Subject: Small rover with a robot arm for soil samples

Hello,

We equip farm trial stations. One of them wants to take surface soil samples between crop rows without treading on the beds. We need a small wheeled rover with a robot arm, driven by one person by remote control, ten a year.

It must pick up 50 g of loose, tilled soil, at least 10 mm deep and 80 mm ahead of its own wheels, so that the sample is untouched. It then empties the soil into a 140 mm tall jar standing close beside it. The driver steers by a live picture and must know the tool's distance from the ground.

The ground is grass, gravel and tilled beds, with slopes of 15° and stones 40 mm high. We need 0.5 m/s, and one hour's work at an average of 40 W. The station charges 11.1 V lithium packs with XT60 plugs; the pack must come out without tools.

Packed for the road, it goes into a crate of 650 x 450 x 520 mm inside. One person lifts it, so 7 kg at most. It stands in full sun at 35 °C and gets caught in showers.

Tractors work nearby. It must be visible from behind, and anyone must be able to stop all its motion by hand. It must not start again by itself.

Station staff will repair it with hand tools, and a damaged corner should not cost them the whole machine.

We understand that you have the usual prototype shop: machining, sheet metal, welding, 3D printing and electronics assembly, with outside suppliers for mouldings, castings, gears, springs and coatings.

Regards

# The design

**Stones, slopes and a 7 kg limit**

I budget 6 kg. On a 15° slope the weight pulls back with 6 × 9.81 × sin 15° = 15 N, and soft ground adds perhaps 9 N. With 130 mm tyres, four motors of 0.5 N m give 4 × 0.5 / 0.065 = 31 N. At 100 rpm the rover does 0.68 m/s.

Tracks would cross beds well, but they collect soil and stones. Steered wheels need up to four more actuators. I take four driven wheels that steer by skidding. The wheelbase is 300 and the track 348, so turning on the spot with a friction of 0.6 asks at most 0.6 × 59 × 300 / (4 × 348) = 7.6 N a wheel, or 0.5 N m. That is the motor's rating, and its peak is 1.2.

Without springs, one wheel would hang free on every stone. So each wheel sits on a forked swing arm, with its gearmotor lying inside and two small bought oil shocks beside the tyre. The springs have 1.2 mm wire, a 14.4 mm mean diameter and seven coils, which makes about 1 N/mm. Fitted 8 mm short, a pair carries 16 N, about what a corner asks once the lever and the weight of arm, motor and wheel are counted. The shocks would let the wheel travel about 30 mm, but the motors hang low, so a 16 mm spacer on each shock rod stops the wheel's rise at 2 × 128 / 85 = 3 mm. About 10 mm of drop remain.

A wheel straight on the gearbox shaft would hang 41 mm out from the gearbox face. A 3 g landing puts 44 N on a tyre, so 1.8 N m on the gearbox. Instead, a turned aluminium housing reaches into the rim. Its 12 x 18 x 4 bearing sits 8.5 mm from the tyre's middle, and the moment drops to 0.37 N m. A brass hex adapter runs in it and drives the rim.

**Getting 50 g out of the ground**

A scoop has to be pushed along level, and an auger needs thrust that a light rover lacks. Two geared jaws close against each other, so I choose a clamshell. Its lips are 68 mm long and open 55 mm; at 20 mm depth they sweep 55 × 20 × 68 = 75 cm³.

The arm has a turntable, shoulder, elbow, roll and wrist. Roll looks dispensable, but the tool leans 15° when it digs, so that the distance sensor stays beyond its 20 mm minimum. Unrolled, one end of the lips would then stand 68 × sin 15° = 18 mm higher than the other. Rolled by 90°, they lie level.

The links are 100 and 166 mm. With its soil the arm weighs about 0.9 kg, centred 0.23 m from the shoulder when level: 0.9 × 9.81 × 0.23 = 2.0 N m. The strongest hobby servo I want to use stalls at 3.2 N m, but its fuse holds only 1.4, so direct drive fails. A 23-tooth pinion and a 33-tooth wheel bring the shoulder to 1.95 N m held and 4.3 at its peak. I can't gear much lower: the shoulder swings 183°, which takes 183 × 33 / 23 = 263° of the servo's 270°, and one more tooth on the wheel would need 270.5°.

| Joint | Needed, N m | Held / peak, N m |
|---|---|---|
| Turntable, level arm on a 15° slope | 0.6 | 0.65 / 2 |
| Shoulder | 2.0 | 1.95 / 4.3 |
| Elbow | 1.3 | 1.4 / 2.9 |
| Roll, wrist | 0.34 | 0.65 / 2 |

The needs rest on estimated masses. Turntable and elbow pass by under a tenth, and resettable fuses hold less when hot, so both have to be worked out again with weighed parts. The shoulder falls just short of holding a level arm for good, so the controller allows that pose for 10 s and the arm travels folded.

At stall the pinion's teeth carry 3.2 / 0.01725 = 185 N. At module 1.5 and 8 mm of face that is 185 / (8 × 1.5 × 0.33) = 47 MPa, about the strength of printed plastic. The pinion is therefore brass and the wheel aluminium, both hobbed. A 6 mm aluminium plate holds the far shaft bearing and the pinion's bearing, with both seats bored in one set-up, because they set the 42 mm centre distance.

Hobby servos have weak output bearings, so I keep bending off them. The turntable runs on a 50 x 66 x 8 four-point bearing, and its servo horn stands 0.5 mm off the spline's end, so no thrust reaches the servo. Roll and wrist each turn on an aluminium spigot in two 20 x 27 x 4 bearings. The elbow has a small ball bearing opposite its servo.

**A box that ten a year can pay for in hours, not tools**

Moulds make no sense for ten sets. Bent sheet would do for the box, but not for the bosses, slots and curved links. I print the structure in PETG filament; PLA would soften in a closed box in the sun. Links are printed flat, so that the layers run along the load. Most screws go into brass inserts. Prints aren't round enough for bearings, so those seats are bored afterwards and pivots are drilled or reamed. Panes are laser-cut acrylic.

The tub is 360 x 210 x 67, too long for a common printer. I cut it into quarters and join them with screwed splice plates. Each quarter carries one wheel, so a broken corner is replaced alone.

The lid laps a gutter in the front deck, which drains through the floor. On the lid stands a cab with the camera, a rear lamp, the main switch and a stop button.

**Leads, power and stopping**

The arm's leads run outside it in loose loops, tied on the arm and again in the tub, so that no lead slides through a grommet. Sockets differ in pole count or series, so that no servo or 5 V load fits a socket with the pack's voltage.

The pack holds 11.1 × 5 = 55 Wh. Six servos stalled together take 4 × 2.2 + 2 × 2.8 = 14.4 A, and a bought 20 A converter feeds them. The stop button drops a relay that feeds both wheels and servos. On the controller's 5 V the tool's fan would run on after a stop, so fan and distance sensor have a small converter of their own behind the same relay. A second, holding relay keeps it out until the operator resets, and a watchdog drops both if the controller hangs.

**Building and repairing it**

The quarters are spliced first, then come the corners, the electronics and the battery. The gear plate is centred on the far shaft bearing and screwed to its cheek. Both cheeks then find their line on the shoulder shaft before the spacer between them is screwed tight. That fork goes on the turntable, and the turntable on the front deck. The rest of the arm is built folded, with each servo held at its folded angle. The cab and lid come last. In service, the arm turns aside, the lid lifts off its magnet, and two straps free the pack. Two clips free one jaw and five screws the other.

**What I can promise the station**

The model doesn't have the changes that this list asks for yet: it lacks the wheel brakes, the longer wheel travel and the arm's pins with their toothed rings and hand release, and its camera is still in the cab, its wide grille in the front wall and its distance sensor too far forward.

- Crate: met. With the arm folded it is about 572 long, 406 wide and 465 high, against 650, 450 and 520.
- Mass: 6.0 kg estimated, which leaves 7 − 6 = 1 kg for the stop's brakes and pins and for any larger tyres or pack; to be weighed.
- Speed: met, 0.68 m/s against 0.5. Slope: met by calculation when driving straight, even at 7 kg, with 18 + 9 = 27 N of 31; turning on it draws on the motors' peak torque, and how long they bear that has to be worked out. Grass, gravel and tilled beds: to be tested, as the 9 N are a guess.
- Stones of 40 mm: met at rest, with 47 mm under the motors. At full bump to be tested: the spacers on the shock rods leave 47 − 3 = 44 mm, so the tyres may flatten by 44 − 40 = 4 mm under load. Without spacers a motor's inner end would come down to about 30 mm. But with them landings get harder, and on stones above 2 × (3 + 10) = 26 mm one wheel may hang free. That stays open: larger tyres or shorter motors must make room for more travel.
- Distance: met; the nearer lip, open, enters 100 mm ahead of the tyres, against 80. Depth: met, against 10 mm; the grab closes 20 mm down. Because the tool leans, the farther lip enters less deep. If the grab closed 16 mm down, that lip would reach only about 8 mm, so the dig goes 4 mm deeper, which takes it to 8 + 4 = 12 mm, with the sensor set back as far.
- 50 g: to be tested. At its current limit the grab closes with only 0.55 / 2 / 0.045 = 6 N at each lip, so it suits loose soil and no other.
- Jar: met for height and place; whether all the soil falls into its mouth is to be tested. With the arm out sideways and the tool hanging, the teeth pass 155 mm above the ground, 15 above the jar, about 100 mm outside the tyres.
- One hour at 40 W: not shown. Drained to a fifth, as is usual, the pack gives 0.8 × 55 = 44 Wh, which leaves the brakes and pins 44 − 40 = 4 W. If they draw more, the pack must grow.
- Pack: met, XT60 and no tools.
- Remote control and picture: both wireless links are to be tested. A clear picture while driving: missed. The folded forearm crosses the picture less than 100 mm ahead of the lens. The camera must take the wide grille's place in the front wall, where it looks out below the folded arm, and that grille must move to the rear wall. How the camera is held there, which way its lead runs and whether it still sees the tool dig have to be worked out.
- Distance to the ground: met on level ground while the tool points down, from 20 to 300 mm. At full depth the sensor reads 22 mm, only 2 above its minimum. Missed there on tilled beds, which are rougher than that: the sensor must be set further back.
- Sun: not shown. The heat in the dark box at 35 °C has to be worked out; PETG softens near 80 °C, and the pack should stay below 60. Showers: to be tested. The box sheds rain but has open vents, and the servo covers are vented too; if water gets in, they need hoods.
- Visibility from behind: to be tested. The tail lamp's LEDs face left and right, and the bar across the tail is unlit red plastic. So four red LEDs beside the stop button face back, tilted up by atan(18 / 45) = 22° toward a tractor driver's eyes; how bright they have to be in full sun is to be tested.
- No restart: met by the circuit as long as the controller runs; that a rebooted controller waits for the operator is to be tested. Stop by hand: met for the wheel motors, the servos and the tool's fan, missed for all motion. No joint has a brake, so after a stop the arm sinks against its gears, and on a slope only gearbox friction holds the wheels. The arm has to be folded before switching off. Spring-applied brakes must lock the wheels, and sprung pins in toothed rings each arm joint that its load can turn, as brakes would weigh on a shoulder already short of torque. The stop relay's power must hold both open, with a hand release at the turntable, which has to turn aside to free the pack; their weight and current have to be worked out.
- Repair with hand tools: met for corners and jaws. Glued tyres and bearings are replaced with their carriers.

design.py (build123d, millimetres) builds the pieces and their assembly, and ends with product, the parts list, where each made piece names the folder of its shop programs. Its other words: bodies: what moves as one, the first standing still; joins: how the copies of a body hold; joints: a tree, each at 0 in the pose drawn; stops: copies that meet at the end of a range; loops: pins that close a linkage; couples: gears, screws, belts and cables; rolls: how it runs on the floor; springs: their two ends; cables: drawn only; order: each copy with the way it comes from, and how far; show: about six seconds of the product at work; along: threaded on before the wire is fixed; digs: goes into the ground; yearly: how many are made in a year; spec: the ratings, loads, sizes and flows of such a product; drives: what moves each axis; tools: tool points with their payload. Part 1 of 4:

FILE: design.py
"""Four-wheel field rover with a five-axis servo arm and a clamshell soil grab. The front is -y, the rover's left is +x."""
import functools
import math
from typing import NamedTuple

from build123d import *


X, Y, Z = Vector(1, 0, 0), Vector(0, 1, 0), Vector(0, 0, 1)
SIDES = (-1, 1)
BASE = (Align.CENTER, Align.CENTER, Align.MIN)
TOP = (Align.CENTER, Align.CENTER, Align.MAX)
RUN = 0.1  # on the diameter of a pivot that is drilled in a print
SLIP = 0.04  # on the diameter of a machined bearing seat
EDGE = 0.5  # chamfer and lead-in
SEAT_LEAD = 0.3  # lead-in of a shallow seat
FIT = 0.3  # play a side round a part in a printed pocket

# ---- Chassis, in the rover's frame
HALF_W, HALF_L = 105, 180
BOX_Z, RIM_Z, DECK_Z = 140, 207, 215  # underside, top of the walls, top of the deck
WALL = 3
FLOOR_Z = BOX_Z + WALL
DECK_T, DECK_SKIN = DECK_Z - RIM_Z, 3
DECK_SEAM_Y, DECK_GAP = -45, 0.8
GUTTER_HALF, GUTTER_W, GUTTER_H, GUTTER_T = 103, 8, 4.4, 1.6  # the deck runs on under the seam as a gutter
GUTTER_Y = (DECK_SEAM_Y - DECK_GAP, DECK_SEAM_Y - DECK_GAP + GUTTER_W)
DRAINS_AT = [(s * 98, (sum(GUTTER_Y) - GUTTER_T) / 2) for s in SIDES]
SPOUT, DOWNPIPE = (3.6, 6, 3), (6.6, 10)  # bore, outside and length; bore and outside
REBATE_H, DRIP_HALF, DRIP_H = 5, 99.5, 2  # the lid laps the gutter, and a nose drips into it
DECK_SCREWS_AT = [(s * x, y) for s in SIDES for x, y in ((98, -76), (98, -143), (48, -173))]
DECK_POCKETS = [((34, 92), (-84, -54)), ((68, 92), (-168, -102))]  # x and y limits, on both sides
DECK_GROMMETS_AT = [(-62, -71), (80, -152)]
DECK_HOLES_AT, LID_HOLES_AT = [(-68, -157), (-56, -156)], [(-83, 150), (-70, 100)]
LID_POCKETS_X, LID_POCKETS_Y = [(-92, -76), (-64, -2), (2, 64), (76, 88)], [(-33, 26), (30, 98), (102, 171)]
LID_GROMMETS_AT = [(-45, 70), (-19, 70)]  # under the cab
CORE, RIBBON_LIVE, RIBBON_GROUND = 1.4, 2.6, 1  # diameters of a single lead, and of a flat lead's two parts
ARM_LEADS_PITCH, CAB_LEADS_PITCH = (4, 4), (2, 3)  # of the four leads in a grommet
FLOOR_GROMMETS_AT = [(sx * 20, sy * 98) for sy in SIDES for sx in SIDES]
RIB_T, RIB_H, RIB_X, RIB_Y = 2.4, 7, 55, 112
SPLICE_T = 8
SIDE_SPLICE_Z, SIDE_SPLICE_PITCH = 171, 40
END_SPLICE_Z, END_SPLICE_PITCH = 174, (18, 13)
FLOOR_SPLICE_Y, FLOOR_SPLICE_PITCH = (-148, 0, 148), 24
VENTS = {"narrow": (-45, 174, 28, 25), "wide": (55, 173, 45, 22)}  # x, z, width, height
VENT_BAR, VENT_PITCH, VENT_LIP = 1.6, 3.6, 4
HINGES_Y, HINGE_Z = (21, 115), 204.5
LID_OPEN, STAY_TAUT = 95, 90  # the hinges' stop, and the angle at which the stay cord takes the lid
STAY_Y, STAY_ON_LID, STAY_ON_TUB, STAY_EYE = 171.5, (-56, 202), (-20, 198), (4, 9, 3)  # x and z of each eye; thickness, width, hole
CATCH_AT = (97, 70)
MAGNET_D, MAGNET_T = 8, 3

# ---- Electrics in the tub
BOARD_AT, BOARD_SIZE, BOARD_T = (0, 7, 155), (160, 100), 1.6
BOARD_HOLES = [(x, y) for x in (-75, -25, 25, 75) for y in (-45, 45)]
SOCKETS = {  # on the board
    "front right": (-39.5, -42), "rear right": (-59.5, -42), "front left": (39.5, -42), "rear left": (59.5, -42),
    "turntable": (-72, -9), "shoulder": (-72, -1), "elbow": (-72, 7), "roll": (-72, 15), "wrist": (-72, 23), "tool": (-68, -17),
    "servo rail": (-58, 42), "converter": (38, 42), "battery": (60, 41),
    "switch": (13, 43), "stop": (-13, 43), "lamp": (-47, 43), "camera": (-37, 43)}
SOCKET_H, SOCKET_PITCH = 7, 2.5  # JST XH
SMALL_SOCKETS, SMALL_SOCKET_H, SMALL_SOCKET_PITCH = ("lamp", "camera"), 6, 2  # JST PH
CONVERTER_AT, CONVERTER_SIZE, CONVERTER_PITCH = (-62, 85, 155), (60, 52), (52, 44)
TRAY_AT, TRAY_SIZE, TRAY_T, TRAY_PITCH = (0, 140, 153), (182, 54), 4, (170, 28)
BATTERY = (146, 48, 26)
STRAP_X, STRAP_W, STRAP_T = 45, 20, 1.2
TIES_AT, TIE_Z = {"forearm": (-77, -53), "tool": (-60, -53), "front motors": (10, -60), "rear motors": (10, 78)}, 180
TIE_BUNDLE, TIE_W, TIE_T, TIE_HEAD, TIE_POST = 8, 2.5, 1, (5, 4.7, 3.6), (4, 14)
SADDLE_L, SADDLE_H = 8, 6  # on the arm, to the middle of the bundle

# ---- One corner: X points outward from the rover's middle, Y along the pivot
WHEELBASE = 300
PIVOT_X, PIVOT_Z, PIVOT_D, PIVOT_BORE = 46, 105, 6, 6.1
BRACKET_X, BRACKET_LOW, BRACKET_HALF = (23, 32), 87, 30
BRACKET_HOLE_Z, BRACKET_HOLE = 91, (3, 4)  # diameter and depth
BARREL_HALF, BARREL_R = 18, 14
BUSH_D, BUSH_L, BUSH_FLANGE, BUSH_T = 8, 8, 12, 1
ARM_HALF, ARM_GAP, ARM_EYE_R = 30, 19.4, 13
ARM_END_X, ARM_TOP, ARM_BOTTOM = 138, 94, 51
MOTOR_X = 133  # the gearbox's face
AXLE_Z, WHEEL_X = 65, 174
SHOCK_X, SHOCK_Y, SHOCK_TOP, SHOCK_LOW = 131, 13, 181, 88
SHOCK_EYE_R, SHOCK_EYE_W = 4, 6
SHOCK_DROOP, SHOCK_BUMP = 7, 13  # stroke from the sagged length
PISTON_AT, PISTON_T = 35, 4
SPRING_SEAT, SPRING_FITTED, SPRING_FREE = 32, 44, 52
SPRING_D, SPRING_WIRE, SPRING_COILS = 15.6, 1.2, 7
SPACER_D, SPACER_BORE, SPACER_L = 8, 3, 16  # on the rod, in the 18 between rod end and shock body
SHOCK_RISE = 18 - SPACER_L  # the stroke that the spacer leaves, so that the motors clear a 40 mm stone
BLOCK_FLANGE_X, BLOCK_END_X, BLOCK_HALF, BLOCK_FLANGE_HALF = 115, 139, 19, 29
BLOCK_Z, BLOCK_SCREW_Y = (174, 188), 24

# ---- Wheel: Z points outward from its middle
TYRE_R, TYRE_HALF, LUG_H, TYRE_PITCHES = 65, 29, 3.5, 20
BEAD_D, BEAD_HALF = 56, 23.6  # the 2.2 inch bead seat
RIM_BORE, RING_D, RING_T, RING_EDGE = 50, 64, 2.5, 0.6
RING_SPIGOT_D, RING_SPIGOT_L, RING_LEAD = 52.4, 4, 0.3
SPOKES, SPOKE_T, HUB_D, HUB_FACE = 5, 2.4, 19, 12
BREATHER_D, BREATHER_Z = 4, 11
HEX_AF, HEX_L, HEX_START = 12, 36, -34  # the 12 mm wheel hex
HEX_BORE, HEX_BORE_L, HEX_TAP_L, HEX_SETS_AT, HEX_LEAD = 6.02, 16, 11, (5.5, 11), 0.4
HEX_DRIVE_L, HEX_STEM_D, HEX_SHOULDER_D, HEX_SHOULDER_L = 8, 11.8, 13.4, 0.5
SNOUT_D, SNOUT_BORE, SNOUT_FLANGE_D, SNOUT_FLANGE_T, SNOUT_KEY_D = 20, 16.5, 32, 3, 4.5  # the wheel bearing's housing
SNOUT_L = WHEEL_X + HEX_START + HEX_L - HEX_DRIVE_L - HEX_SHOULDER_L - ARM_END_X
RIM_RECESS_D, RIM_SOCKET_L = 24, 7

# ---- Planetary gear motor, 32 mm: its face on z = 0, the shaft along +z
GEARBOX_D, GEARBOX_L, CAN_D, CAN_L, ENCODER_L = 32, 30, 35, 45, 12
MOTOR_RING, MOTOR_BOSS_D, MOTOR_BOSS_H, MOTOR_TAP_L = 26, 20, 2.5, 6
MOTOR_SHAFT_D, MOTOR_SHAFT_L, MOTOR_FLAT, MOTOR_FLAT_L = 6, 21, 5.5, 12
MOTOR_HOLES = [(MOTOR_RING / 2 * math.cos(math.radians(a)), MOTOR_RING / 2 * math.sin(math.radians(a))) for a in (45, 135, 225, 315)]

# ---- Standard servo: the ears' underside on z = 0, the output along +z, the longer end at -x
SERVO_L, SERVO_W, SERVO_MID, SERVO_UP, SERVO_DOWN = 40.4, 20, -10.1, 10, 26.7
EARS_L, EAR_T, EAR_PITCH = 54.5, 2.5, (49.5, 10)
EAR_HOLES = [(SERVO_MID + sx * EAR_PITCH[0] / 2, sy * EAR_PITCH[1] / 2) for sx in SIDES for sy in SIDES]
COLLAR_H, SPLINE_D, SPLINE_TOP, SPLINE_TEETH, SPLINE_L, SPLINE_TAP_L = 1.6, 5.9, 15.4, 25, 3.4, 5.8
LEAD_AT = (SERVO_MID + SERVO_L / 2, 0, 4 - SERVO_DOWN)
HORN_D, HORN_T, HORN_TOP, HORN_CIRCLE = 20, 3, 16.5, 14
HORN_HOLES = [(HORN_CIRCLE / 2 * math.cos(math.radians(a)), HORN_CIRCLE / 2 * math.sin(math.radians(a))) for a in (45, 135, 225, 315)]
HORN_KEY_D = 6.4  # room for the horn's centre screw
HORN_SCREW_FIT = 3.1  # drilled close, so that the horn's screws drive by their shanks
PLATE_T = 7  # plates that carry a servo by its ears
COVER_SIZE, COVER_H = (58, 26), 29
COVER_VENTS, COVER_VENT_PITCH, COVER_VENT_W, COVER_VENT_Z = 3, 13, 10, (-25, -2)  # in both flanks
CAP_D, CAP_BORE, CAP_SHOULDER = 33, 24.6, 20

# Bearings: bore, outside, width
BEARING_608, BEARING_624, BEARING_6704, BEARING_SLEW = (8, 22, 7), (4, 13, 5), (20, 27, 4), (50, 66, 8)
BEARING_686, BEARING_6701 = (6, 13, 5), (12, 18, 4)
HEX_SEAT_D, SNOUT_SEAT_D = BEARING_6701[0] - SLIP / 2, BEARING_6701[1] + SLIP / 2
PAIR_L = 2 * BEARING_6704[2]  # each wrist axis runs in two bearings, which take its tilting moment
SPIGOT_D, SPIGOT_L, SPIGOT_FLANGE_D = BEARING_6704[0] - SLIP, PAIR_L + 1, 22

# ---- Cab, in the rover's frame; its far side mirrors the near one
CAB_HALF, CAB_WALL = 60, 2.5
CAB_FRONT, TOWER_BACK, CAB_SEAM = -8, 41, 126
CAB_LOW, CAB_CREASE, CAB_TOP, CAB_CHAMFER, CAB_BLEND = 287, 372, 396, 21, 20
CAB_RIM, CAB_RIM_EDGE, PANE_SETBACK, PANE_T = 6, 1.5, 4, 3
CAMERA_Z, CAMERA_Y, CAMERA_SIZE, CAMERA_PITCH, WINDOW = 354, 22, 36, 29, (23, 13)
GLAZING_T, GLAZING_LAP = 1, 5  # behind the window
TAIL_TOP, TAIL_KNEE = (215, 280), (233, 235)  # y, z
TAIL_HOLES = [(131, 224), (219, 232)]
LUGS_Y, LUG_Z, LUG_W, LUG_T, LUG_SINK = (49, 107), 224, 13, 8, 2
LUG_FOOT, LUG_FOOT_H, LUG_RAMP = 17, 5.8, (6.5, 4.6)
POD_HALF, POD_Y, POD_H, POD_WALL = 45, (64, 124), (27, 20), 2
SWITCH_AT, POD_BOSS_AT, POD_BOSS = (-41, 102, 296), (83, 308), (5, 2.5)  # the boss on the hood: y and z; diameter and height
LAMP_HALF, LAMP_L, LAMP_H, LAMP_WALL, LAMP_START, LAMP_EDGE = 45, 76, 19, 2, 12, 2.5
LED_AT, LED_PITCH = (27, 9), 5.2
REFLECTOR = (2 * CAB_HALF, 17, 9)

# ---- Turntable: its frame lies on the deck
TURNTABLE_Y, TURNTABLE_D = -120, 112
BASE_H, RING_H, DISC_GAP, DISC_T = 14, 4, 0.6, 7
DISC_TOP = BASE_H + RING_H + DISC_GAP + DISC_T
SLEW_Z = BASE_H - BEARING_SLEW[2]
SLEW_OUTER_LAP, SLEW_INNER_LAP = 62, 54  # diameters to which the clamps cover the rings
CLAMP_RING_T, CLAMP_RING_BORE = 3, 24
RIM_CLAMP_R, RIM_CLAMP_D, RIM_CLAMP_H, RIM_CLAMP_ANGLES = 63, 13, 10, (90, 210, 330)
HEEL_W, HEEL_H = 3, 0.4
TONGUE = (5, 10, 6)  # reach into the base, width, height
REGISTER_D, REGISTER_W, REGISTER_H = 90, 3, 2.5  # a ring under the base centres it in a groove of the deck
HORN_FLOAT = 0.5  # the horn stands so far off the spline's end, so that the servo takes no thrust

# ---- Arm. In each link's frame X runs along the link and Z points to the rover's right
SHOULDER_AHEAD, SHOULDER_UP = 27, 72
SHOULDER_SWING, ELBOW_SWING, ROLL_SWING = 183, 150, 100  # from the folded pose
UPPER_L, FOREARM_L, FOREARM_OFFSET = 100, 166, 20
UPPER_ANGLE, FOREARM_ANGLE, TOOL_ANGLE = 159, 40, -32  # above the forward horizontal, as folded
ARM_MID = 7  # the plane of the roll axis and of the jaws' lips
CHEEK_R, CHEEK_FOOT, NEAR_CHEEK, FAR_CHEEK = 26, (-66, 14), (19, 28), (-24, -15)
CHEEK_LOW, CHEEK_BLEND, SPACER_BEVEL = DISC_TOP - SHOULDER_UP, 12, (14, 8)
CHEEK_HOLES = [(19 * math.cos(math.radians(a)), 19 * math.sin(math.radians(a))) for a in (90, 210, 330)]
SETTING_PIN_D = 2.5  # through the near cheek's top hole, it holds the upper arm folded while the gears are timed
CHEEK_REAR_HOLE = (-57, -33)
CHEEK_SCREWS_X, SPACER_SCREWS_AT = (-58, 9), [(-6, -42), (1.5, -42)]
STUD_D, STUD_H, STUD_PEG = 7.6, 3, 4
STUDS_AT = [(-42 + 10.5 * k, -17) for k in range(4)] + [(-42 + 8.6 * k, -30) for k in range(6)]
COLLAR_D, COLLAR_L, NOSE_D, NOSE_L = 13, 10, 12, 1
END_WASHER, END_GAP = (5.3, 11, 2.5), 0.5  # bore, outside, thickness; the shaft ends short of it
PILOT_H = 2  # the far bearing stands so far out of its cheek and centres the gear plate
FAR_BEARING_Z, NEAR_BEARING_Z = FAR_CHEEK[0] - PILOT_H, NEAR_CHEEK[1] - BEARING_608[2]
FAR_SEAT_L, NEAR_SEAT_L = BEARING_608[2] - PILOT_H, BEARING_608[2] + EDGE  # the far bearing locates the shaft, the near one floats
HUB_BORE, COLLAR_BORE = 8, 8.1
HUB_FLANGE_D, HUB_FLANGE_T, BOSS_D, HUB_CIRCLE = 32, 3, 16, 24
HUB_Z = (FAR_BEARING_Z + BEARING_608[2], NEAR_BEARING_Z - COLLAR_L)
KEY_W, KEY_Z, KEY_SEAT, KEYWAY_TO = 2, (-14, 4), 1.2, 5  # DIN 6885 on an 8 mm shaft
PIN_D, WHEEL_PIN_Z = 3, -30.5
MODULE, WHEEL_TEETH, PINION_TEETH, BACKLASH = 1.5, 33, 23, 0.15
GEAR_CENTRES, GEAR_ANGLE = MODULE * (WHEEL_TEETH + PINION_TEETH) / 2, 129
GEAR_Z, WHEEL_W, PINION_W = -42, 8, 9  # the gears' outer faces and widths
SHAFT_D, SHAFT_Z, SHAFT_TAP_L = BEARING_608[0] - SLIP / 2, (GEAR_Z, NEAR_CHEEK[1] + COLLAR_L - END_GAP), 10
JOURNAL_D, JOURNAL_TOP = BEARING_686[0] - SLIP / 2, FAR_CHEEK[0] - GEAR_Z  # of the pinion
HORN_SEAT_D, HORN_SEAT_L, HORN_KEY_L = HORN_D + SLIP, 1.5, 2  # in the pinion's back
TIMING_DOT_R, TIMING_DOT_D, TIMING_DOT_L = 12, 2, 1
GEAR_PLATE_T, GEAR_CASE_R, END_PLAY = 6, (33, 29), 0.1
GEAR_PLATE_Z = FAR_CHEEK[0] - GEAR_PLATE_T
PLATE_SEATS = [  # x, seat, depth, opening
    (0, BEARING_608[1] + SLIP / 2, PILOT_H + END_PLAY, BOSS_D + 2), (GEAR_CENTRES, BEARING_686[1] + SLIP / 2, BEARING_686[2], BEARING_686[1] - 2)]
UPPER_R, UPPER_Z, UPPER_WAIST = 22, (-4, 17), (42, 10, 52)  # the waist: along, across, radius
FOREARM_Z, FOREARM_START, FOREARM_BOX, ROLL_EARS = (-6, 20), 40, 62.5, 88
PANEL_AT, PANEL_STEPS = (78.5, -2), [((23, 29), 0.8), ((17, 22), 2)]  # size and height of each step
PANEL_HOLES, FLANK_HOLE = [(80, 3), (82, -4), (75, -6)], (81.5, 9)
REST_ALONG, REST_T = (36, 46), 4  # from the elbow, where the folded forearm lies on the upper arm
PLATE_SCREWS_X, PLATE_SCREWS_Y, PLATE_GROOVE = (46, 57), (-6, 6, 18), (34, 3, 1)  # the groove: length, width, depth
ELBOW_EARS_Z = FOREARM_Z[1] + PLATE_T + EAR_T
WRIST_START = ROLL_EARS + HORN_TOP + SPIGOT_L - FOREARM_L
WRIST_BLOCK_T, WRIST_HALF, WRIST_EARS_Z = 13.5, 25, 1.5
LINK_T, LINK_R = 8, 13
LINK_Z, LINK_PAD_X = WRIST_EARS_Z - HORN_TOP - SPIGOT_L, 49
HOLDER_HOLE, HOLDER_SLOT_AT, HOLDER_SLOT = (-50, 7), (-45.5, 21), (10, 2, 1.5)

# ---- Tool, in the frame of the wrist's pitch axis
JAW_X, JAW_TEETH, JAW_OPEN = 90, 18, 35
JAW_HALF = MODULE * JAW_TEETH / 2
JAW_LOW, JAW_HIGH = (-22, -13.5), (36, 46)  # the two ears
JAW_OUTSIDE = [(6, 4), (13, 12.5), (25, 15), (37, 7)]  # from the pin: forward, outward
JAW_INSIDE = [(7.8, 2.4), (14.2, 10.3), (24.8, 12.6), (34.6, 5.2)]
LIP_X, LIP_LAP, LIP_LAND = (40, 43.5), 3, 1  # inside and outside; the near lip laps the far one on a bevel
JAW_BACKLASH, JAW_ROOT_R, JAW_ADVANCE = 0.1, 0.55, 0.25  # off each tooth; the near gear is set on by that angle, so that its closing flanks bear
EAR_GROOVES_X, EAR_GROOVES_AT, EAR_GROOVE = (18, 33), (6, 1, -4, -9), (1, 0.6)  # width and depth
JAW_PIN_TOP, CLIP_GROOVE_D, CLIP_GROOVE_W = 58, 2.3, 0.65  # grooves for DIN 6799 2.3
E_CLIP, PIN_WASHER = (6, 0.6, 2), (3.2, 7, 0.5)  # outside, thickness, mouth; bore, outside, thickness
JAW_PIN_Z = (JAW_LOW[0] - 2.5, JAW_PIN_TOP)
CLIP_GROOVES_Z = (JAW_LOW[0] - 0.2 - CLIP_GROOVE_W, JAW_HIGH[1] + PIN_WASHER[2] + 0.1)
JAW_SLEEVE_D, JAW_SLEEVE_BORE, JAW_SLEEVE_L = 6, 3.2, 10  # a round spacer is the far jaw's lower pivot
JAW_SLEEVE_EDGE, JAW_SLEEVE_LEAD = 0.2, 0.15
TOOTH_ROOT, TOOTH_TIP, TOOTH_PITCH, TOOTH_FIRST = (38, -1), (55.5, -23.5), 12, 43
TOOL_X, TOOL_Y, TOOL_BACK, TOOL_FACE = (LINK_PAD_X, 108.5), (-13, 35.5), -20, 24
LEAD_GROOVE_D = 5.6
FAN_AT, FAN_S, FAN_T, FAN_PITCH, FAN_BORE, FAN_HUB = (72, 12), 30, 10, 24, 27.6, 16
# The frame is cranked to the far side, so that it and the sensor end short of the lips
FRAME_X, FRAME_TOP, FRAME_Z, FRAME_WALL = (45, 108), -25, (-18, 14), 2.4
FRAME_HEEL, FRAME_NOSE_Y, FRAME_NOSE_Z, FRAME_FAR_X = (80, -76), (-105, -66), (-106, -82), (58, 86)  # heel: end, bottom; the far wall's two bends
FRAME_BELLY_Z, FRAME_BROW_Y = -6, -74  # where the bottom starts to fall, and the top at the far corner
FRAME_CHIN = (90, 112, -126)  # start, end, bottom
FRAME_SLOTS = [(22, -56, 7, 6), (66, -72, 4, 13), (90, -77, 3.5, 12), (92, -90, 4, 5)]  # along the raked face, y, width, height
PAD_SLOT = (73, -44, 3.5, 12)
SENSOR_AT, SENSOR_D, SENSOR_Z, SENSOR_NUT_AF, SENSOR_NUT_T = (-112, sum(FRAME_NOSE_Z) / 2), 12, (-29, 6), 17, 4
CLIP_T, CLIP_OVER = 1.2, 1.6  # the arms reach so far past the plug's middle
PLUG_AT, PLUG_D, PLUG_Y, SLEEVE_D, SLEEVE_Y = (60, 20), 8, (-84, -30), 11, (-71, -51)


# ---------------------------------------------------------------- frames
def seat(point, way, x=None):
    """A place whose z points along way."""
    return Plane(origin=point, x_dir=x, z_dir=way).location


def seats(points, way, level=0):
    """Places at points of a plane square to way, at that level along the way's axis."""
    spread = (lambda a, b: (level, a, b)) if way.X else (lambda a, b: (a, level, b)) if way.Y else (lambda a, b: (a, b, level))
    return [seat(spread(*p), way) for p in points]


def sunk(places, depth):
    return [p * Pos(0, 0, -depth) for p in places]


def grid(pitch, at=(0, 0)):
    return [(at[0] + sx * pitch[0] / 2, at[1] + sy * pitch[1] / 2) for sx in SIDES for sy in SIDES]


def ring_of(radius, angles):
    return [(radius * math.cos(math.radians(a)), radius * math.sin(math.radians(a))) for a in angles]


def point(frame, *p):
    return (frame * Pos(*p)).position


def way_of(frame, v=Z):
    return point(frame, *v) - frame.position


ROVER = Location()
CORNER_NAMES = ("front right", "front left", "rear right", "rear left")
CORNERS = [Pos(0, sy * WHEELBASE / 2, 0) * Rot(0, 0, 0 if sx > 0 else 180) for sy in SIDES for sx in SIDES]
MOTOR = seat((MOTOR_X, 0, AXLE_Z), X, Y)
WHEEL = seat((WHEEL_X, 0, AXLE_Z), X, Z)
WHEELS = [c * WHEEL for c in CORNERS]
SNOUT = seat((ARM_END_X, 0, AXLE_Z), X, Z)
SNOUT_KEY_HOLES = [seat((SNOUT_D / 2, 0, WHEEL_X + HEX_START + z - ARM_END_X), X) for z in HEX_SETS_AT]  # over the set screws
SHOCKS = [c * Pos(SHOCK_X, s * SHOCK_Y, SHOCK_TOP) for c in CORNERS for s in SIDES]
SHOCK_L = SHOCK_TOP - SHOCK_LOW
SIDE_SPLICES = [seat((s * (HALF_W - WALL), 0, SIDE_SPLICE_Z), X * s, Y) for s in SIDES]
END_SPLICES = [seat((0, s * (HALF_L - WALL), END_SPLICE_Z), Y * s, X) for s in SIDES]
FLOOR_SPLICES = [seat((0, y, FLOOR_Z), -Z, X) for y in FLOOR_SPLICE_Y]
GRILLES = {name: seat((x, WALL - HALF_L, z), -Y, X) for name, (x, z, _, _) in VENTS.items()}
LID = Pos(0, 0, RIM_Z) * Rot(0, 0, 90)
HINGE_L, HINGE_LEAF, HINGE_T, HINGE_KNUCKLE, HINGE_PIN, HINGE_HOLES = 30, 11, 1.2, 4, 2, (6.5, 20)
HINGES = [seat((-HALF_W, y, HINGE_Z), -X, Z) for y in HINGES_Y]
LUGS = [Pos(s * CAB_HALF, y, DECK_Z) * Rot(0, 0, 0 if s > 0 else 180) for s in SIDES for y in LUGS_Y]
TAIL_SLOPE = Vector(0, TAIL_TOP[0] - CAB_SEAM, TAIL_TOP[1] - CAB_LOW).normalized()
LAMP = seat(Vector(0, CAB_SEAM, CAB_LOW) + TAIL_SLOPE * LAMP_START, X.cross(TAIL_SLOPE), X)
TAIL_FACE = seat((0, *TAIL_TOP), Vector(0, TAIL_TOP[1] - TAIL_KNEE[1], TAIL_KNEE[0] - TAIL_TOP[0]), -X)
STOP = TAIL_FACE * Pos(0, -33, 0)
REFLECTOR_AT = TAIL_FACE * Pos(0, -REFLECTOR[1] / 2, 0)
LED_BOARDS = [LAMP * seat((s * (LAMP_HALF - LAMP_WALL), *LED_AT), X * s, Y) for s in SIDES]
REAR_LEDS = TAIL_FACE * Pos(-38, -33, -CAB_WALL)  # beside the stop button
SWITCH = seat(SWITCH_AT, -X, Y)
CAMERA = seat((0, CAMERA_Y, CAMERA_Z), -Y, X)
PANE = seat((0, CAB_FRONT + PANE_SETBACK + PANE_T, DECK_Z), -Y, X)
GLAZING = PANE * Pos(0, CAMERA_Z - DECK_Z, -GLAZING_T)

TURNTABLE = Pos(0, TURNTABLE_Y, DECK_Z)
RIM_CLAMPS = [TURNTABLE * Rot(0, 0, a) * Pos(RIM_CLAMP_R, 0, 0) for a in RIM_CLAMP_ANGLES]
SHOULDER = TURNTABLE * seat((0, -SHOULDER_AHEAD, SHOULDER_UP), -X, -Y)
GEAR_CASE = SHOULDER * Rot(0, 0, GEAR_ANGLE)
UPPER = SHOULDER * Rot(0, 0, UPPER_ANGLE)
FOREARM = UPPER * Pos(UPPER_L, 0, 0) * Rot(0, 0, FOREARM_ANGLE - UPPER_ANGLE)
WRIST = FOREARM * Pos(FOREARM_L, FOREARM_OFFSET, 0)
TOOL = WRIST * Rot(0, 0, TOOL_ANGLE - FOREARM_ANGLE)
JAWS = {s: TOOL * seat((JAW_X, 0, ARM_MID + s * JAW_HALF), Y, X) for s in SIDES}  # -1 the far, driven one
FAN = TOOL * seat((*FAN_AT, TOOL_FACE + FAN_T), -Z, X)
SENSOR = TOOL * seat((FRAME_CHIN[1], *SENSOR_AT), X, Y)
RAKE = Vector(FRAME_X[1] - FRAME_HEEL[0], 0, FRAME_NOSE_Z[1] - FRAME_Z[1]).normalized()
RAKED_FACE = seat((FRAME_HEEL[0], 0, FRAME_Z[1]), RAKE.cross(Y), RAKE)  # in the tool's frame
PLUG = TOOL * seat((PLUG_AT[0], 0, PLUG_AT[1]), Y, X)

SERVOS = {
    "turntable": TURNTABLE * seat((0, 0, -DECK_T - EAR_T), Z, Y),
    "roll": FOREARM * seat((ROLL_EARS, FOREARM_OFFSET, ARM_MID), X, Y),
    "wrist": WRIST * seat((0, 0, WRIST_EARS_Z), -Z, X),
    "jaw": JAWS[-1] * Pos(0, 0, JAW_HIGH[0] - HORN_TOP),
    "shoulder": GEAR_CASE * Pos(GEAR_CENTRES, 0, GEAR_Z - HORN_TOP),
    "elbow": FOREARM * seat((0, 0, ELBOW_EARS_Z), -Z, -X)}
LIGHT_SERVOS, STRONG_SERVOS = ("turntable", "roll", "wrist", "jaw"), ("shoulder", "elbow")
PINION_PHASE = (180 * (PINION_TEETH + 1) + (GEAR_ANGLE - UPPER_ANGLE) * WHEEL_TEETH) % 360 / PINION_TEETH
OUTPUTS = {**SERVOS, "shoulder": SERVOS["shoulder"] * Rot(0, 0, PINION_PHASE)}
HORNS = {**OUTPUTS, "turntable": OUTPUTS["turntable"] * Pos(0, 0, HORN_FLOAT)}
PINION = HORNS["shoulder"] * Pos(0, 0, HORN_TOP)
TIMING_DOT = ring_of(TIMING_DOT_R, [180 - PINION_PHASE])[0]  # toward the wheel, with the arm folded
SPIGOTS = [SERVOS[j] * Pos(0, 0, HORN_TOP) for j in ("roll", "wrist")]
COVER_SADDLE = seat((SERVO_MID + COVER_SIZE[0] / 2 + SADDLE_H, -8, LEAD_AT[2]), Y, -Z)
FOREARM_SADDLE = seat((84, 22, FOREARM_Z[1] + SADDLE_H), X, -Y)
ARM_TIES = {"shoulder": SERVOS["shoulder"] * COVER_SADDLE, "elbow": SERVOS["elbow"] * COVER_SADDLE, "wrist": FOREARM * FOREARM_SADDLE}


# ---------------------------------------------------------------- screwed joints
class Screws(NamedTuple):
    """Button head screws that pass through grip and go into a heat-set insert of that length (0: into a metal thread).
    The heads bear on the seats, which are repeated in each of the frames; host is the piece that holds the inserts."""
    d: int
    length: int
    grip: float
    seats: list
    frames: list = [ROVER]
    host: str = ""
    insert: int = 6
    hole: float = 0  # if it is not the usual clearance
    cap: bool = False  # a socket cap head instead

    @property
    def piece(self):
        return f"{'Cap screw' if self.cap else 'Screw'} M{self.d}x{self.length}"

    def places(self, frame=ROVER, k=None):
        """The seats of all frames, or of the kth, as seen from a piece's frame."""
        return [frame.inverse() * f * s for f in (self.frames if k is None else [self.frames[k]]) for s in self.seats]


def on_horn(joint, length):
    return Screws(3, length, length - HORN_T, seats(HORN_HOLES, Z, HORN_TOP - HORN_T + length), [HORNS[joint]], insert=0, hole=HORN_SCREW_FIT)


def through_ears(joint, length, above, grip, host, insert=6):
    return Screws(3, length, grip, seats(EAR_HOLES, -Z, -above), [SERVOS[joint]], host, insert)


FIX = {
    "side splice": Screws(4, 10, WALL, seats([(s * SIDE_SPLICE_PITCH / 2, 0) for s in SIDES], Z, WALL), SIDE_SPLICES, "Side splice", cap=True),
    "end splice": Screws(4, 10, WALL, seats(grid(END_SPLICE_PITCH), Z, WALL), END_SPLICES, "End splice"),
    "floor splice": Screws(4, 10, WALL, seats(grid((FLOOR_SPLICE_PITCH,) * 2), Z, WALL), FLOOR_SPLICES, "Floor splice"),
    "bracket": Screws(4, 10, WALL, seats([(27.5, -23), (27.5, 23), (39, 0)], Z, FLOOR_Z), CORNERS, "Pivot bracket"),
    "shock block": Screws(4, 16, BLOCK_FLANGE_X - HALF_W, seats([(s * BLOCK_SCREW_Y, SHOCK_TOP) for s in SIDES], X, BLOCK_FLANGE_X), CORNERS, "Tub"),
    "deck": Screws(4, 16, DECK_T, seats(DECK_SCREWS_AT, Z, DECK_Z), host="Tub", cap=True),
    "board": Screws(3, 8, BOARD_T, seats(BOARD_HOLES, Z, BOARD_T), [Pos(BOARD_AT)], "Tub"),
    "converter": Screws(3, 8, BOARD_T, seats(grid(CONVERTER_PITCH), Z, BOARD_T), [Pos(CONVERTER_AT)], "Tub"),
    "tray": Screws(3, 10, TRAY_T, seats(grid(TRAY_PITCH), Z, TRAY_T), [Pos(TRAY_AT)], "Tub"),
    "motor": Screws(3, 12, ARM_END_X + SNOUT_FLANGE_T - MOTOR_X, seats(MOTOR_HOLES, Z, SNOUT_FLANGE_T), [c * SNOUT for c in CORNERS], insert=0),
    "wheel": Screws(4, 16, 8, seats([(0, 0)], Z, HEX_START + HEX_L + 8), WHEELS, insert=0),
    "lug foot": Screws(3, 12, DECK_T, seats([(LUG_T, 0)], -Z, -DECK_T), LUGS, "Cab lug", 4),
    "lug": Screws(3, 12, LUG_T - LUG_SINK, seats([(0, LUG_Z - DECK_Z)], X, LUG_T - LUG_SINK), LUGS, "Cab"),
    "tail": Screws(3, 8, CAB_WALL, seats(grid((100, 40), (0, 257)), -Y, CAB_SEAM - CAB_WALL), host="Tail"),
    "camera": Screws(3, 8, BOARD_T, seats(grid((CAMERA_PITCH,) * 2), Z, BOARD_T), [CAMERA], "Cab"),
    "pod": Screws(3, 8, CAB_WALL, seats([(s * 20, y) for s, y in zip(SIDES, (70, 118))], -Z, CAB_LOW - CAB_WALL), host="Switch pod"),
    "lamp": Screws(3, 10, 4, seats([(s * 34, 64) for s in SIDES] + [(0, 6)], Z, 4), [LAMP], "Tail"),
    "rim clamp": Screws(4, 16, RIM_CLAMP_H, seats([(0, 0)], Z, RIM_CLAMP_H), RIM_CLAMPS, "Front deck"),
    "red ring": Screws(3, 8, 2, seats(ring_of(44, range(0, 360, 60)), Z, BASE_H + 2), [TURNTABLE], "Turntable base"),
    "clamp ring": Screws(3, 8, CLAMP_RING_T, seats(ring_of(19, range(0, 360, 90)), -Z, SLEW_Z - CLAMP_RING_T), [TURNTABLE], "Turntable disc"),
    "near cheek": Screws(4, 10, 4, seats([(x, sum(NEAR_CHEEK) / 2) for x in CHEEK_SCREWS_X], -Y, CHEEK_LOW - 4), [SHOULDER], "Near cheek"),
    "far cheek": Screws(4, 10, 4, seats([(x, sum(FAR_CHEEK) / 2) for x in CHEEK_SCREWS_X], -Y, CHEEK_LOW - 4), [SHOULDER], "Far cheek"),
    "spacer": Screws(3, 14, NEAR_CHEEK[1] - NEAR_CHEEK[0], seats(SPACER_SCREWS_AT, Z, NEAR_CHEEK[1]) + seats(SPACER_SCREWS_AT, -Z, FAR_CHEEK[0]), [SHOULDER], "Cheek spacer"),
    "hub": Screws(3, 10, HUB_FLANGE_T, seats(ring_of(HUB_CIRCLE / 2, range(45, 360, 90)), -Z, UPPER_Z[0] - HUB_FLANGE_T), [UPPER], "Upper arm"),
    "shaft end": Screws(5, 10, END_WASHER[2] + END_GAP, seats([(0, 0)], Z, NEAR_CHEEK[1] + COLLAR_L + END_WASHER[2]), [UPPER], insert=0),
    "gear plate": Screws(3, 12, GEAR_PLATE_T, seats(CHEEK_HOLES, -Z, GEAR_PLATE_Z), [SHOULDER], "Far cheek"),
    "gear cover": Screws(3, 16, 11, seats([(x, s * y) for x, y in ((29, 23), (57, 19.5)) for s in SIDES], -Z, GEAR_PLATE_Z - 11), [GEAR_CASE], insert=0),
    "elbow plate": Screws(3, 12, PLATE_T, seats([(x, y) for x in PLATE_SCREWS_X for y in PLATE_SCREWS_Y], Z, FOREARM_Z[1] + PLATE_T), [FOREARM], "Forearm block"),
    "idler plate": Screws(3, 12, PLATE_T, seats([(x, y) for x in PLATE_SCREWS_X for y in PLATE_SCREWS_Y[::2]], -Z, FOREARM_Z[0] - PLATE_T), [FOREARM], "Forearm block"),
    "idler": Screws(4, 16, UPPER_Z[0] - FOREARM_Z[0] + PLATE_T, seats([(0, 0)], -Z, FOREARM_Z[0] - PLATE_T), [FOREARM], "Upper arm"),
    "link": Screws(3, 16, 10, seats([(54, 4), (54, -14), (66, -14)], -Z, TOOL_BACK - 10), [TOOL], "Tool block"),
    "frame": Screws(3, 8, FRAME_WALL, seats([(55, 5), (66, 5), (60, -8)], -Y, FRAME_TOP - FRAME_WALL), [TOOL], "Tool block"),
    "fan": Screws(3, 16, FAN_T, seats(grid((FAN_PITCH,) * 2), -Z), [FAN], "Tool block"),
    "jaw pivot": Screws(3, 14, JAW_SLEEVE_L, seats([(0, 0)], -Z, TOOL_Y[0] - JAW_SLEEVE_L), [JAWS[-1]], "Tool block", 4),
    "turntable ears": through_ears("turntable", 8, 0, EAR_T, "Front deck"),
    "shoulder ears": through_ears("shoulder", 35, 27, 27 + EAR_T, "Gear cover"),
    "elbow ears": through_ears("elbow", 35, 27, 27 + EAR_T, "Elbow plate"),
    "roll ears": through_ears("roll", 35, 27, 27 + EAR_T, "Roll cap"),
    "wrist ears": through_ears("wrist", 14, 0, EAR_T + PLATE_T, "Wrist cap", 4),
    "jaw ears": Screws(3, 8, EAR_T, seats(EAR_HOLES, Z, EAR_T), [SERVOS["jaw"]], "Tool block"),
    **{f"{joint} horn": on_horn(joint, length) for joint, length in (("turntable", 16), ("shoulder", 12), ("elbow", 16), ("roll", 20), ("wrist", 20), ("jaw", 12))},
    **{f"{joint} spline": Screws(3, 6, HORN_TOP - SPLINE_TOP, seats([(0, 0)], Z, HORN_TOP), [HORNS[joint]], insert=0)
       for joint in SERVOS if joint != "turntable"}}  # the turntable's horn floats on the spline
BUTTON_HEAD = {3: (5.7, 1.65), 4: (7.6, 2.2), 5: (9.5, 2.75)}  # ISO 7380
CLEARANCE, TAP_DRILL = {3: 3.4, 4: 4.5}, {3: 2.5, 4: 3.3, 5: 4.2}
HINGE_SCREWS = {s: [h * Pos(s * HINGE_HOLES[0], t * HINGE_HOLES[1] / 2, HINGE_T) for h in HINGES for t in SIDES] for s in SIDES}  # -1 in the wall, 1 in the lid
HINGE_PILOT, TAPPING_L = 2.3, 9.5
PIVOT_L = 60
PIVOTS = [seat(point(c, PIVOT_X, 0, PIVOT_Z) + Y * ARM_HALF, -Y) for c in CORNERS]  # where the shoulder ends
BUSHES = [c * seat((PIVOT_X, s * BARREL_HALF, PIVOT_Z), Y * s) for c in CORNERS for s in SIDES]
UPPER_BOLTS = [seat(point(c, SHOCK_X, 0, SHOCK_TOP) - Y * BLOCK_HALF, -Y, Z) for c in CORNERS]
LOWER_BOLTS = [c * seat((SHOCK_X, -BLOCK_HALF, SHOCK_LOW), -Y, X) for c in CORNERS]
TIES = [seat((*at, TIE_Z), Y, X) for at in TIES_AT.values()]
GROMMET_HOLE, GROMMET_BORE, GROMMET_LIP, GROMMET_SLIT, GROMMET_SKIN = 16, 12, 2, 0.1, 0.8
OPEN_GROMMET, BLIND_GROMMET = (20, 2), (21, 1.5)  # flange and panel: open ones drain the floor, blind ones face the sky


# ---------------------------------------------------------------- features
def block(x, y, z, mode=Mode.ADD):
    """A box between limits."""
    with Locations([(sum(x) / 2, sum(y) / 2, sum(z) / 2)]):
        Box(abs(x[1] - x[0]), abs(y[1] - y[0]), abs(z[1] - z[0]), mode=mode)


def pocket(x, y, z):
    block(x, y, z, Mode.SUBTRACT)


def span(half, at=0):
    return (at - half, at + half)


def disc(d, z0, z1, at=(0, 0), mode=Mode.ADD):
    with Locations((*at, min(z0, z1))):
        Cylinder(d / 2, abs(z1 - z0), align=BASE, mode=mode)


def bore(d, z0, z1, at=(0, 0)):
    disc(d, z0, z1, at, Mode.SUBTRACT)


def posts(places, d, height):
    """Round bosses under places."""
    with Locations(places):
        Cylinder(d / 2, height, align=TOP)


def holes(places, d, depth):
    with Locations(places):
        Cylinder(d / 2, depth, align=TOP, mode=Mode.SUBTRACT)


def lead_in(places, d, size=EDGE):
    """A chamfer on the mouth of a bore."""
    with Locations(places):
        Cone(d / 2 - 0.1, d / 2 + size, size + 0.1, align=TOP, mode=Mode.SUBTRACT)


def screw_holes(name, frame=ROVER, k=None, counterbore=0):
    screws = FIX[name]
    holes(screws.places(frame, k), screws.hole or CLEARANCE[screws.d], screws.grip)
    if counterbore:
        holes(sunk(screws.places(frame, k), -counterbore), BUTTON_HEAD[screws.d][0] + 0.5, counterbore)


def insert_seats(name, frame=ROVER, k=None):
    return sunk(FIX[name].places(frame, k), FIX[name].grip)


def insert_holes(name, frame=ROVER, k=None, depth=None):
    screws = FIX[name]
    holes(insert_seats(name, frame, k), screws.d + 1, depth or max(screws.insert, screws.length - screws.grip) + 1)


def grommet_holes(points, level, wall, size):
    """The wall is thinned from below to the grommet's groove."""
    flange, panel = size
    holes(seats(points, Z, level), GROMMET_HOLE, wall)
    holes(seats(points, Z, level - panel), flange + 3, wall - panel)


def tie_slot(tie):
    """The way of a cable tie through its post."""
    with BuildSketch(Plane(tie)) as ring:
        Circle(TIE_BUNDLE / 2 + TIE_T + 1)
        Circle(TIE_BUNDLE / 2, mode=Mode.SUBTRACT)
    extrude(ring.sketch, amount=TIE_W / 2 + 0.5, both=True, mode=Mode.SUBTRACT)


def tie_saddle(tie):
    with Locations(tie):
        block(span(TIE_POST[0] / 2), (0.6, SADDLE_H), span(SADDLE_L / 2))
    tie_slot(tie)


def stay_eye(at, y, z):
    """A lug between limits, with the hole for the lid's cord."""
    thickness, _, hole = STAY_EYE
    block(span(thickness / 2, at[0]), y, z)
    holes([seat((at[0] + thickness / 2, STAY_Y, at[1]), X)], hole, thickness)


def servo_window(place, z0, z1):
    with Locations(place):
        pocket(span(SERVO_L / 2 + FIT, SERVO_MID), span(SERVO_W / 2 + FIT), (z0, z1))


def gear_outline(teeth, backlash, turn=0, root_r=0):
    """Involute teeth of 20 degrees, one of them centred on turn."""
    pitch = MODULE * teeth / 2
    base, tip, root = pitch * math.cos(math.radians(20)), pitch + MODULE, pitch - 1.25 * MODULE
    involute = lambda r: math.tan(math.acos(base / r)) - math.acos(base / r)
    half = lambda r: math.pi / 2 / teeth - backlash / 2 / pitch + involute(pitch) - involute(max(r, base))
    start, step = max(base, root + 0.3), 2 * math.pi / teeth
    with BuildSketch() as outline:
        with BuildLine():
            for k in range(teeth):
                at = lambda r, a: (r * math.cos(k * step + math.radians(turn) + a), r * math.sin(k * step + math.radians(turn) + a))
                for s in SIDES:
                    Line(at(root, s * half(root)), at(start, s * half(start)))
                    ThreePointArc(*[at(r, s * half(r)) for r in (start, pitch, tip)])
                ThreePointArc(at(tip, -half(tip)), at(tip, 0), at(tip, half(tip)))
                ThreePointArc(at(root, half(root)), at(root, step / 2), at(root, step - half(root)))
        make_face()
        if root_r:
            fillet(outline.vertices().filter_by(lambda v: math.hypot(v.X, v.Y) < root + 0.01), root_r)
    return outline.sketch

# ---------------------------------------------------------------- chassis
@functools.cache
def tub():
    # The box is cut into quarters for the printer's bed, with a seam between the splices' screws
    inner_w, inner_l = HALF_W - WALL, HALF_L - WALL
    with BuildPart() as box:
        block(span(HALF_W), span(HALF_L), (BOX_Z, RIM_Z))
        pocket(span(inner_w), span(inner_l), (FLOOR_Z, RIM_Z))
        for s in SIDES:
            block(span(inner_w), span(RIB_T / 2, s * RIB_Y), (FLOOR_Z, FLOOR_Z + RIB_H))
            block(span(RIB_T / 2, s * RIB_X), span(inner_l), (FLOOR_Z, FLOOR_Z + RIB_H))
        with Locations(CORNERS):
            for s in SIDES:  # pads behind the shock blocks
                block((inner_w - 7, inner_w), span(5, s * BLOCK_SCREW_Y), (FLOOR_Z, BLOCK_Z[1]))
        for y in HINGES_Y:  # pads for the hinge screws, sloped to print
            with BuildSketch(Plane.XZ.offset(-y)):
                Polygon((-inner_w, RIM_Z), (-inner_w, RIM_Z - 23), (8 - inner_w, RIM_Z - 14), (8 - inner_w, RIM_Z), align=None)
            extrude(amount=HINGE_L / 2, both=True)
        posts(seats([at for at in DECK_SCREWS_AT if abs(at[0]) > HALF_W - 12] + [CATCH_AT], Z, RIM_Z), 12, RIM_Z - FLOOR_Z)
        posts(seats(DRAINS_AT, Z, RIM_Z), DOWNPIPE[1], RIM_Z - FLOOR_Z)  # the gutter drains through the floor
        holes(seats(DRAINS_AT, Z, RIM_Z), DOWNPIPE[0], RIM_Z - BOX_Z)
        lead_in(seats(DRAINS_AT, Z, RIM_Z), DOWNPIPE[0])
        for x, _ in DECK_SCREWS_AT[2::3]:  # corbels over the vents
            with BuildSketch(Plane.YZ.offset(x)):
                Polygon((-inner_l, RIM_Z), (-inner_l, RIM_Z - 16), (9 - inner_l, RIM_Z - 10), (9 - inner_l, RIM_Z), align=None)
            extrude(amount=6, both=True)
        for name, level in (("board", BOARD_AT[2]), ("converter", CONVERTER_AT[2]), ("tray", TRAY_AT[2])):
            posts(insert_seats(name), 8, level - FLOOR_Z)
        for (x, y), tie in zip(TIES_AT.values(), TIES):  # the leads are tied on these posts
            block(span(TIE_POST[0] / 2, x), span(TIE_POST[1] / 2, y), (FLOOR_Z, TIE_Z - 0.6))
            tie_slot(tie)
        stay_eye(STAY_ON_TUB, (STAY_Y - STAY_EYE[1] / 2, inner_l), span(STAY_EYE[1] / 2, STAY_ON_TUB[1]))
        for name in ("deck", "shock block", "board", "converter", "tray"):
            insert_holes(name)
        for name in ("side splice", "end splice", "floor splice", "bracket"):
            screw_holes(name)
        holes(sunk(HINGE_SCREWS[-1], HINGE_T), HINGE_PILOT, TAPPING_L)
        holes(seats([CATCH_AT], Z, RIM_Z), MAGNET_D + 0.2, MAGNET_T)
        grommet_holes(FLOOR_GROMMETS_AT, FLOOR_Z, WALL, OPEN_GROMMET)
        for x, z, width, height in VENTS.values():
            pocket(span(width / 2 + 0.2, x), (-HALF_L, -inner_l), span(height / 2 + 0.2, z))
    return box.part


def tub_quarter(sx, sy):
    with BuildPart() as quarter:
        add(tub())
        block((0, sx * HALF_W), (0, sy * HALF_L), (BOX_Z, RIM_Z), Mode.INTERSECT)
    return quarter.part


def make_tub_front_right():
    return tub_quarter(-1, -1)


def make_tub_front_left():
    return tub_quarter(1, -1)


def make_tub_rear_right():
    return tub_quarter(-1, 1)


def make_tub_rear_left():
    return tub_quarter(1, 1)


def splice(name, pitch):
    with BuildPart() as plate:
        with BuildSketch():
            RectangleRounded(pitch[0] + 14, pitch[1] + 14, 4)
        extrude(amount=-SPLICE_T)
        insert_holes(name, FIX[name].frames[0], 0, SPLICE_T)
    return plate.part


def make_side_splice():
    return splice("side splice", (SIDE_SPLICE_PITCH, 0))


def make_end_splice():
    return splice("end splice", END_SPLICE_PITCH)


def make_floor_splice():
    return splice("floor splice", (FLOOR_SPLICE_PITCH,) * 2)


def grille(width, height):
    """Set in the front wall from inside and glued by its lip."""
    columns, rows = round((width - VENT_BAR) / (1.5 * VENT_PITCH)), int((height - VENT_BAR) / VENT_PITCH)
    step = (width - VENT_BAR) / columns
    with BuildPart() as vent:
        block(span(width / 2 + VENT_LIP), span(height / 2 + VENT_LIP), (-1.6, 0))
        block(span(width / 2), span(height / 2), (0, WALL))
        with GridLocations(step, VENT_PITCH, columns, rows):
            Box(step - VENT_BAR, VENT_PITCH - VENT_BAR, 4 * WALL, mode=Mode.SUBTRACT)
    return vent.part


def make_narrow_grille():
    return grille(*VENTS["narrow"][2:])


def make_wide_grille():
    return grille(*VENTS["wide"][2:])


def make_front_deck():
    (front, rear), (spout_bore, spout_d, spout_l) = GUTTER_Y, SPOUT
    groove = TURNTABLE * Pos(0, 0, -REGISTER_H - EDGE)
    with BuildPart() as deck:
        block(span(HALF_W), (-HALF_L, front), (RIM_Z, DECK_Z))
        block(span(GUTTER_HALF), GUTTER_Y, (RIM_Z, RIM_Z + GUTTER_H))
        pocket(span(GUTTER_HALF - GUTTER_T), (front, rear - GUTTER_T), (RIM_Z + GUTTER_T, DECK_Z))
        posts(seats(DRAINS_AT, Z, RIM_Z), spout_d, spout_l)
        holes(seats(DRAINS_AT, Z, RIM_Z + GUTTER_T), spout_bore, GUTTER_T + spout_l)
        with BuildSketch(Plane(groove)):
            Circle(REGISTER_D / 2)
            Circle(REGISTER_D / 2 - REGISTER_W - EDGE, mode=Mode.SUBTRACT)
        extrude(amount=REGISTER_H + EDGE, mode=Mode.SUBTRACT)
        for s in SIDES:
            for x, y in DECK_POCKETS:
                pocket((s * x[0], s * x[1]), y, (RIM_Z, DECK_Z - DECK_SKIN))
        servo_window(SERVOS["turntable"], EAR_T, EAR_T + DECK_T)
        grommet_holes(DECK_GROMMETS_AT, DECK_Z, DECK_SKIN, BLIND_GROMMET)
        holes(seats(DECK_HOLES_AT, Z, DECK_Z), 2.5, 1.4)
        screw_holes("deck")
        insert_holes("rim clamp", depth=DECK_T)
        insert_holes("turntable ears", depth=DECK_T)
    return deck.part


def make_lid():
    with BuildPart() as lid:
        with Locations(LID.inverse()):
            block(span(HALF_W), (DECK_SEAM_Y, HALF_L), (RIM_Z, DECK_Z))
            pocket(span(GUTTER_HALF + FIT), (DECK_SEAM_Y, GUTTER_Y[1] + EDGE), (RIM_Z, RIM_Z + REBATE_H))
            block(span(DRIP_HALF), (DECK_SEAM_Y, DECK_SEAM_Y + GUTTER_T), (RIM_Z + REBATE_H - DRIP_H, DECK_Z))
            for x in LID_POCKETS_X:
                for y in LID_POCKETS_Y:
                    pocket(x, y, (RIM_Z, DECK_Z - DECK_SKIN))
            grommet_holes(LID_GROMMETS_AT, DECK_Z, DECK_SKIN, BLIND_GROMMET)
            stay_eye(STAY_ON_LID, span(STAY_EYE[1] / 2, STAY_Y), (STAY_ON_LID[1] - STAY_EYE[1] / 2, DECK_Z - DECK_SKIN))
            holes(seats(LID_HOLES_AT, Z, DECK_Z), 3, 1.4)
            holes(seats([CATCH_AT], -Z, RIM_Z), MAGNET_D + 0.2, MAGNET_T)
            holes(sunk(HINGE_SCREWS[1], HINGE_T), HINGE_PILOT, TAPPING_L)
            screw_holes("lug foot")
    return lid.part


def make_battery_tray():
    with BuildPart() as tray:
        with BuildSketch():
            RectangleRounded(*TRAY_SIZE, 4)
        extrude(amount=TRAY_T)
        block(span(BATTERY[0] / 2 + 3), span(TRAY_SIZE[1] / 2), (TRAY_T, TRAY_T + 8))
        pocket(span(BATTERY[0] / 2 + 0.5), span(BATTERY[1] / 2 + 0.5), (TRAY_T, TRAY_T + 8))
        for s in SIDES:
            for t in SIDES:  # the straps lie in notches
                pocket(span(STRAP_W / 2 + 0.5, s * STRAP_X), (t * BATTERY[1] / 2, t * TRAY_SIZE[1]), (0, TRAY_T + 8))
        with BuildSketch():
            SlotOverall(50, 26)
        extrude(amount=TRAY_T, mode=Mode.SUBTRACT)
        screw_holes("tray", Pos(TRAY_AT))
    return tray.part


def make_main_board():
    with BuildPart() as board:
        with BuildSketch():
            RectangleRounded(*BOARD_SIZE, 3)
            with Locations(BOARD_HOLES):
                Circle(1.6, mode=Mode.SUBTRACT)
        extrude(amount=BOARD_T)
    return board.part


# ---------------------------------------------------------------- suspension and wheels
def make_pivot_bracket():
    with BuildPart() as bracket:
        block(BRACKET_X, span(BRACKET_HALF), (BRACKET_LOW, BOX_Z))
        with BuildSketch(Plane.XZ) as barrel:
            outer, top, low = PIVOT_X + BARREL_R, PIVOT_Z + BARREL_R - 1, PIVOT_Z - BARREL_R
            Polygon((BRACKET_X[1], BOX_Z), (BRACKET_X[1], low), (outer, low), (outer, top), (PIVOT_X, top), (PIVOT_X, BOX_Z), align=None)
            fillet(barrel.vertices().group_by(Axis.X)[-1].sort_by(Axis.Y)[0], BARREL_R)
            chamfer(barrel.vertices().group_by(Axis.X)[-1].sort_by(Axis.Y)[-1], 1.5)
        extrude(amount=BARREL_HALF, both=True)
        mouths = [seat((PIVOT_X, s * BARREL_HALF, PIVOT_Z), Y * s) for s in SIDES]
        holes(mouths, BUSH_D, BARREL_HALF)
        lead_in(mouths, BUSH_D, 0.4)
        holes([seat((sum(BRACKET_X) / 2, s * BRACKET_HALF, BRACKET_HOLE_Z), Y * s) for s in SIDES], *BRACKET_HOLE)
        insert_holes("bracket", CORNERS[1], 1)
    return bracket.part


def make_swing_arm():
    eye = lambda a: (PIVOT_X + ARM_EYE_R * math.cos(math.radians(a)), PIVOT_Z + ARM_EYE_R * math.sin(math.radians(a)))
    bridge_x, cradle = 108, GEARBOX_D + 1
    with BuildPart() as arm:
        with BuildSketch(Plane.XZ):
            with BuildLine():
                ThreePointArc(eye(50), eye(140), eye(225))
                Spline(eye(225), (70, 68), (100, 54), (ARM_END_X, ARM_BOTTOM), tangents=((1, -1), (1, 0)))
                Polyline((ARM_END_X, ARM_BOTTOM), (ARM_END_X, ARM_TOP), (96, ARM_TOP))
                Spline((96, ARM_TOP), (76, 99), eye(50), tangents=((-1, 0), (-0.77, 0.64)))
            make_face()
        extrude(amount=ARM_HALF, both=True)
        chamfer([e for s in (0, -1) for e in arm.faces().sort_by(Axis.Y)[s].edges() if e.center().X < ARM_END_X - 0.1], 1.2)
        pocket((0, bridge_x), span(ARM_GAP), (0, BOX_Z))
        pocket((0, MOTOR_X), span(cradle / 2), (0, AXLE_Z))
        with Locations(MOTOR):
            bore(cradle, bridge_x - MOTOR_X, 0)
            bore(MOTOR_BOSS_D + 0.3, 0, ARM_END_X - MOTOR_X)
        screw_holes("motor", CORNERS[1], 1)
        for s in SIDES:  # the shocks' lower eyes
            pocket((SHOCK_X - 7, ARM_END_X), span(SHOCK_EYE_W / 2 + FIT, s * SHOCK_Y), (SHOCK_LOW - 5.5, ARM_TOP))
        with Locations(seat((SHOCK_X, 0, SHOCK_LOW), Y, X)):
            bore(3.1, -ARM_HALF, ARM_HALF)
            bore(6.4, -ARM_HALF, -BLOCK_HALF)
        with BuildSketch(Plane((SHOCK_X, BLOCK_HALF, SHOCK_LOW), X, Y)):  # traps the locknut
            RegularPolygon(2.9, 6, major_radius=False)
        extrude(amount=ARM_HALF, mode=Mode.SUBTRACT)
        holes([seat((PIVOT_X, ARM_HALF, PIVOT_Z), Y)], PIVOT_BORE, 2 * ARM_HALF)
    return arm.part


def make_shock_block():
    low, high = BLOCK_Z
    with BuildPart() as mount:
        with BuildSketch(Plane.YZ.offset(HALF_W)) as flange:
            with Locations((0, (low + high) / 2)):
                Rectangle(2 * BLOCK_FLANGE_HALF, high - low + 2)
            chamfer(flange.vertices(), 3)
        extrude(amount=BLOCK_FLANGE_X - HALF_W)
        with BuildSketch(Plane.XZ) as nose:
            Polygon((BLOCK_FLANGE_X, low), (BLOCK_END_X, low), (BLOCK_END_X, high), (BLOCK_FLANGE_X, high), align=None)
            chamfer(nose.vertices().group_by(Axis.X)[-1].sort_by(Axis.Y)[-1], 3.5)
        extrude(amount=BLOCK_HALF, both=True)
        for s in SIDES:
            with Locations(seat((SHOCK_X, s * SHOCK_Y, SHOCK_TOP), Y)):
                bore(2 * SHOCK_EYE_R + 2, *span(SHOCK_EYE_W / 2 + FIT))
            pocket(span(SHOCK_EYE_R + 1, SHOCK_X), span(SHOCK_EYE_W / 2 + FIT, s * SHOCK_Y), (low, SHOCK_TOP))
        holes([seat((SHOCK_X, BLOCK_HALF, SHOCK_TOP), Y)], 3.1, 2 * BLOCK_HALF)
        screw_holes("shock block", CORNERS[1], 1)
    return mount.part
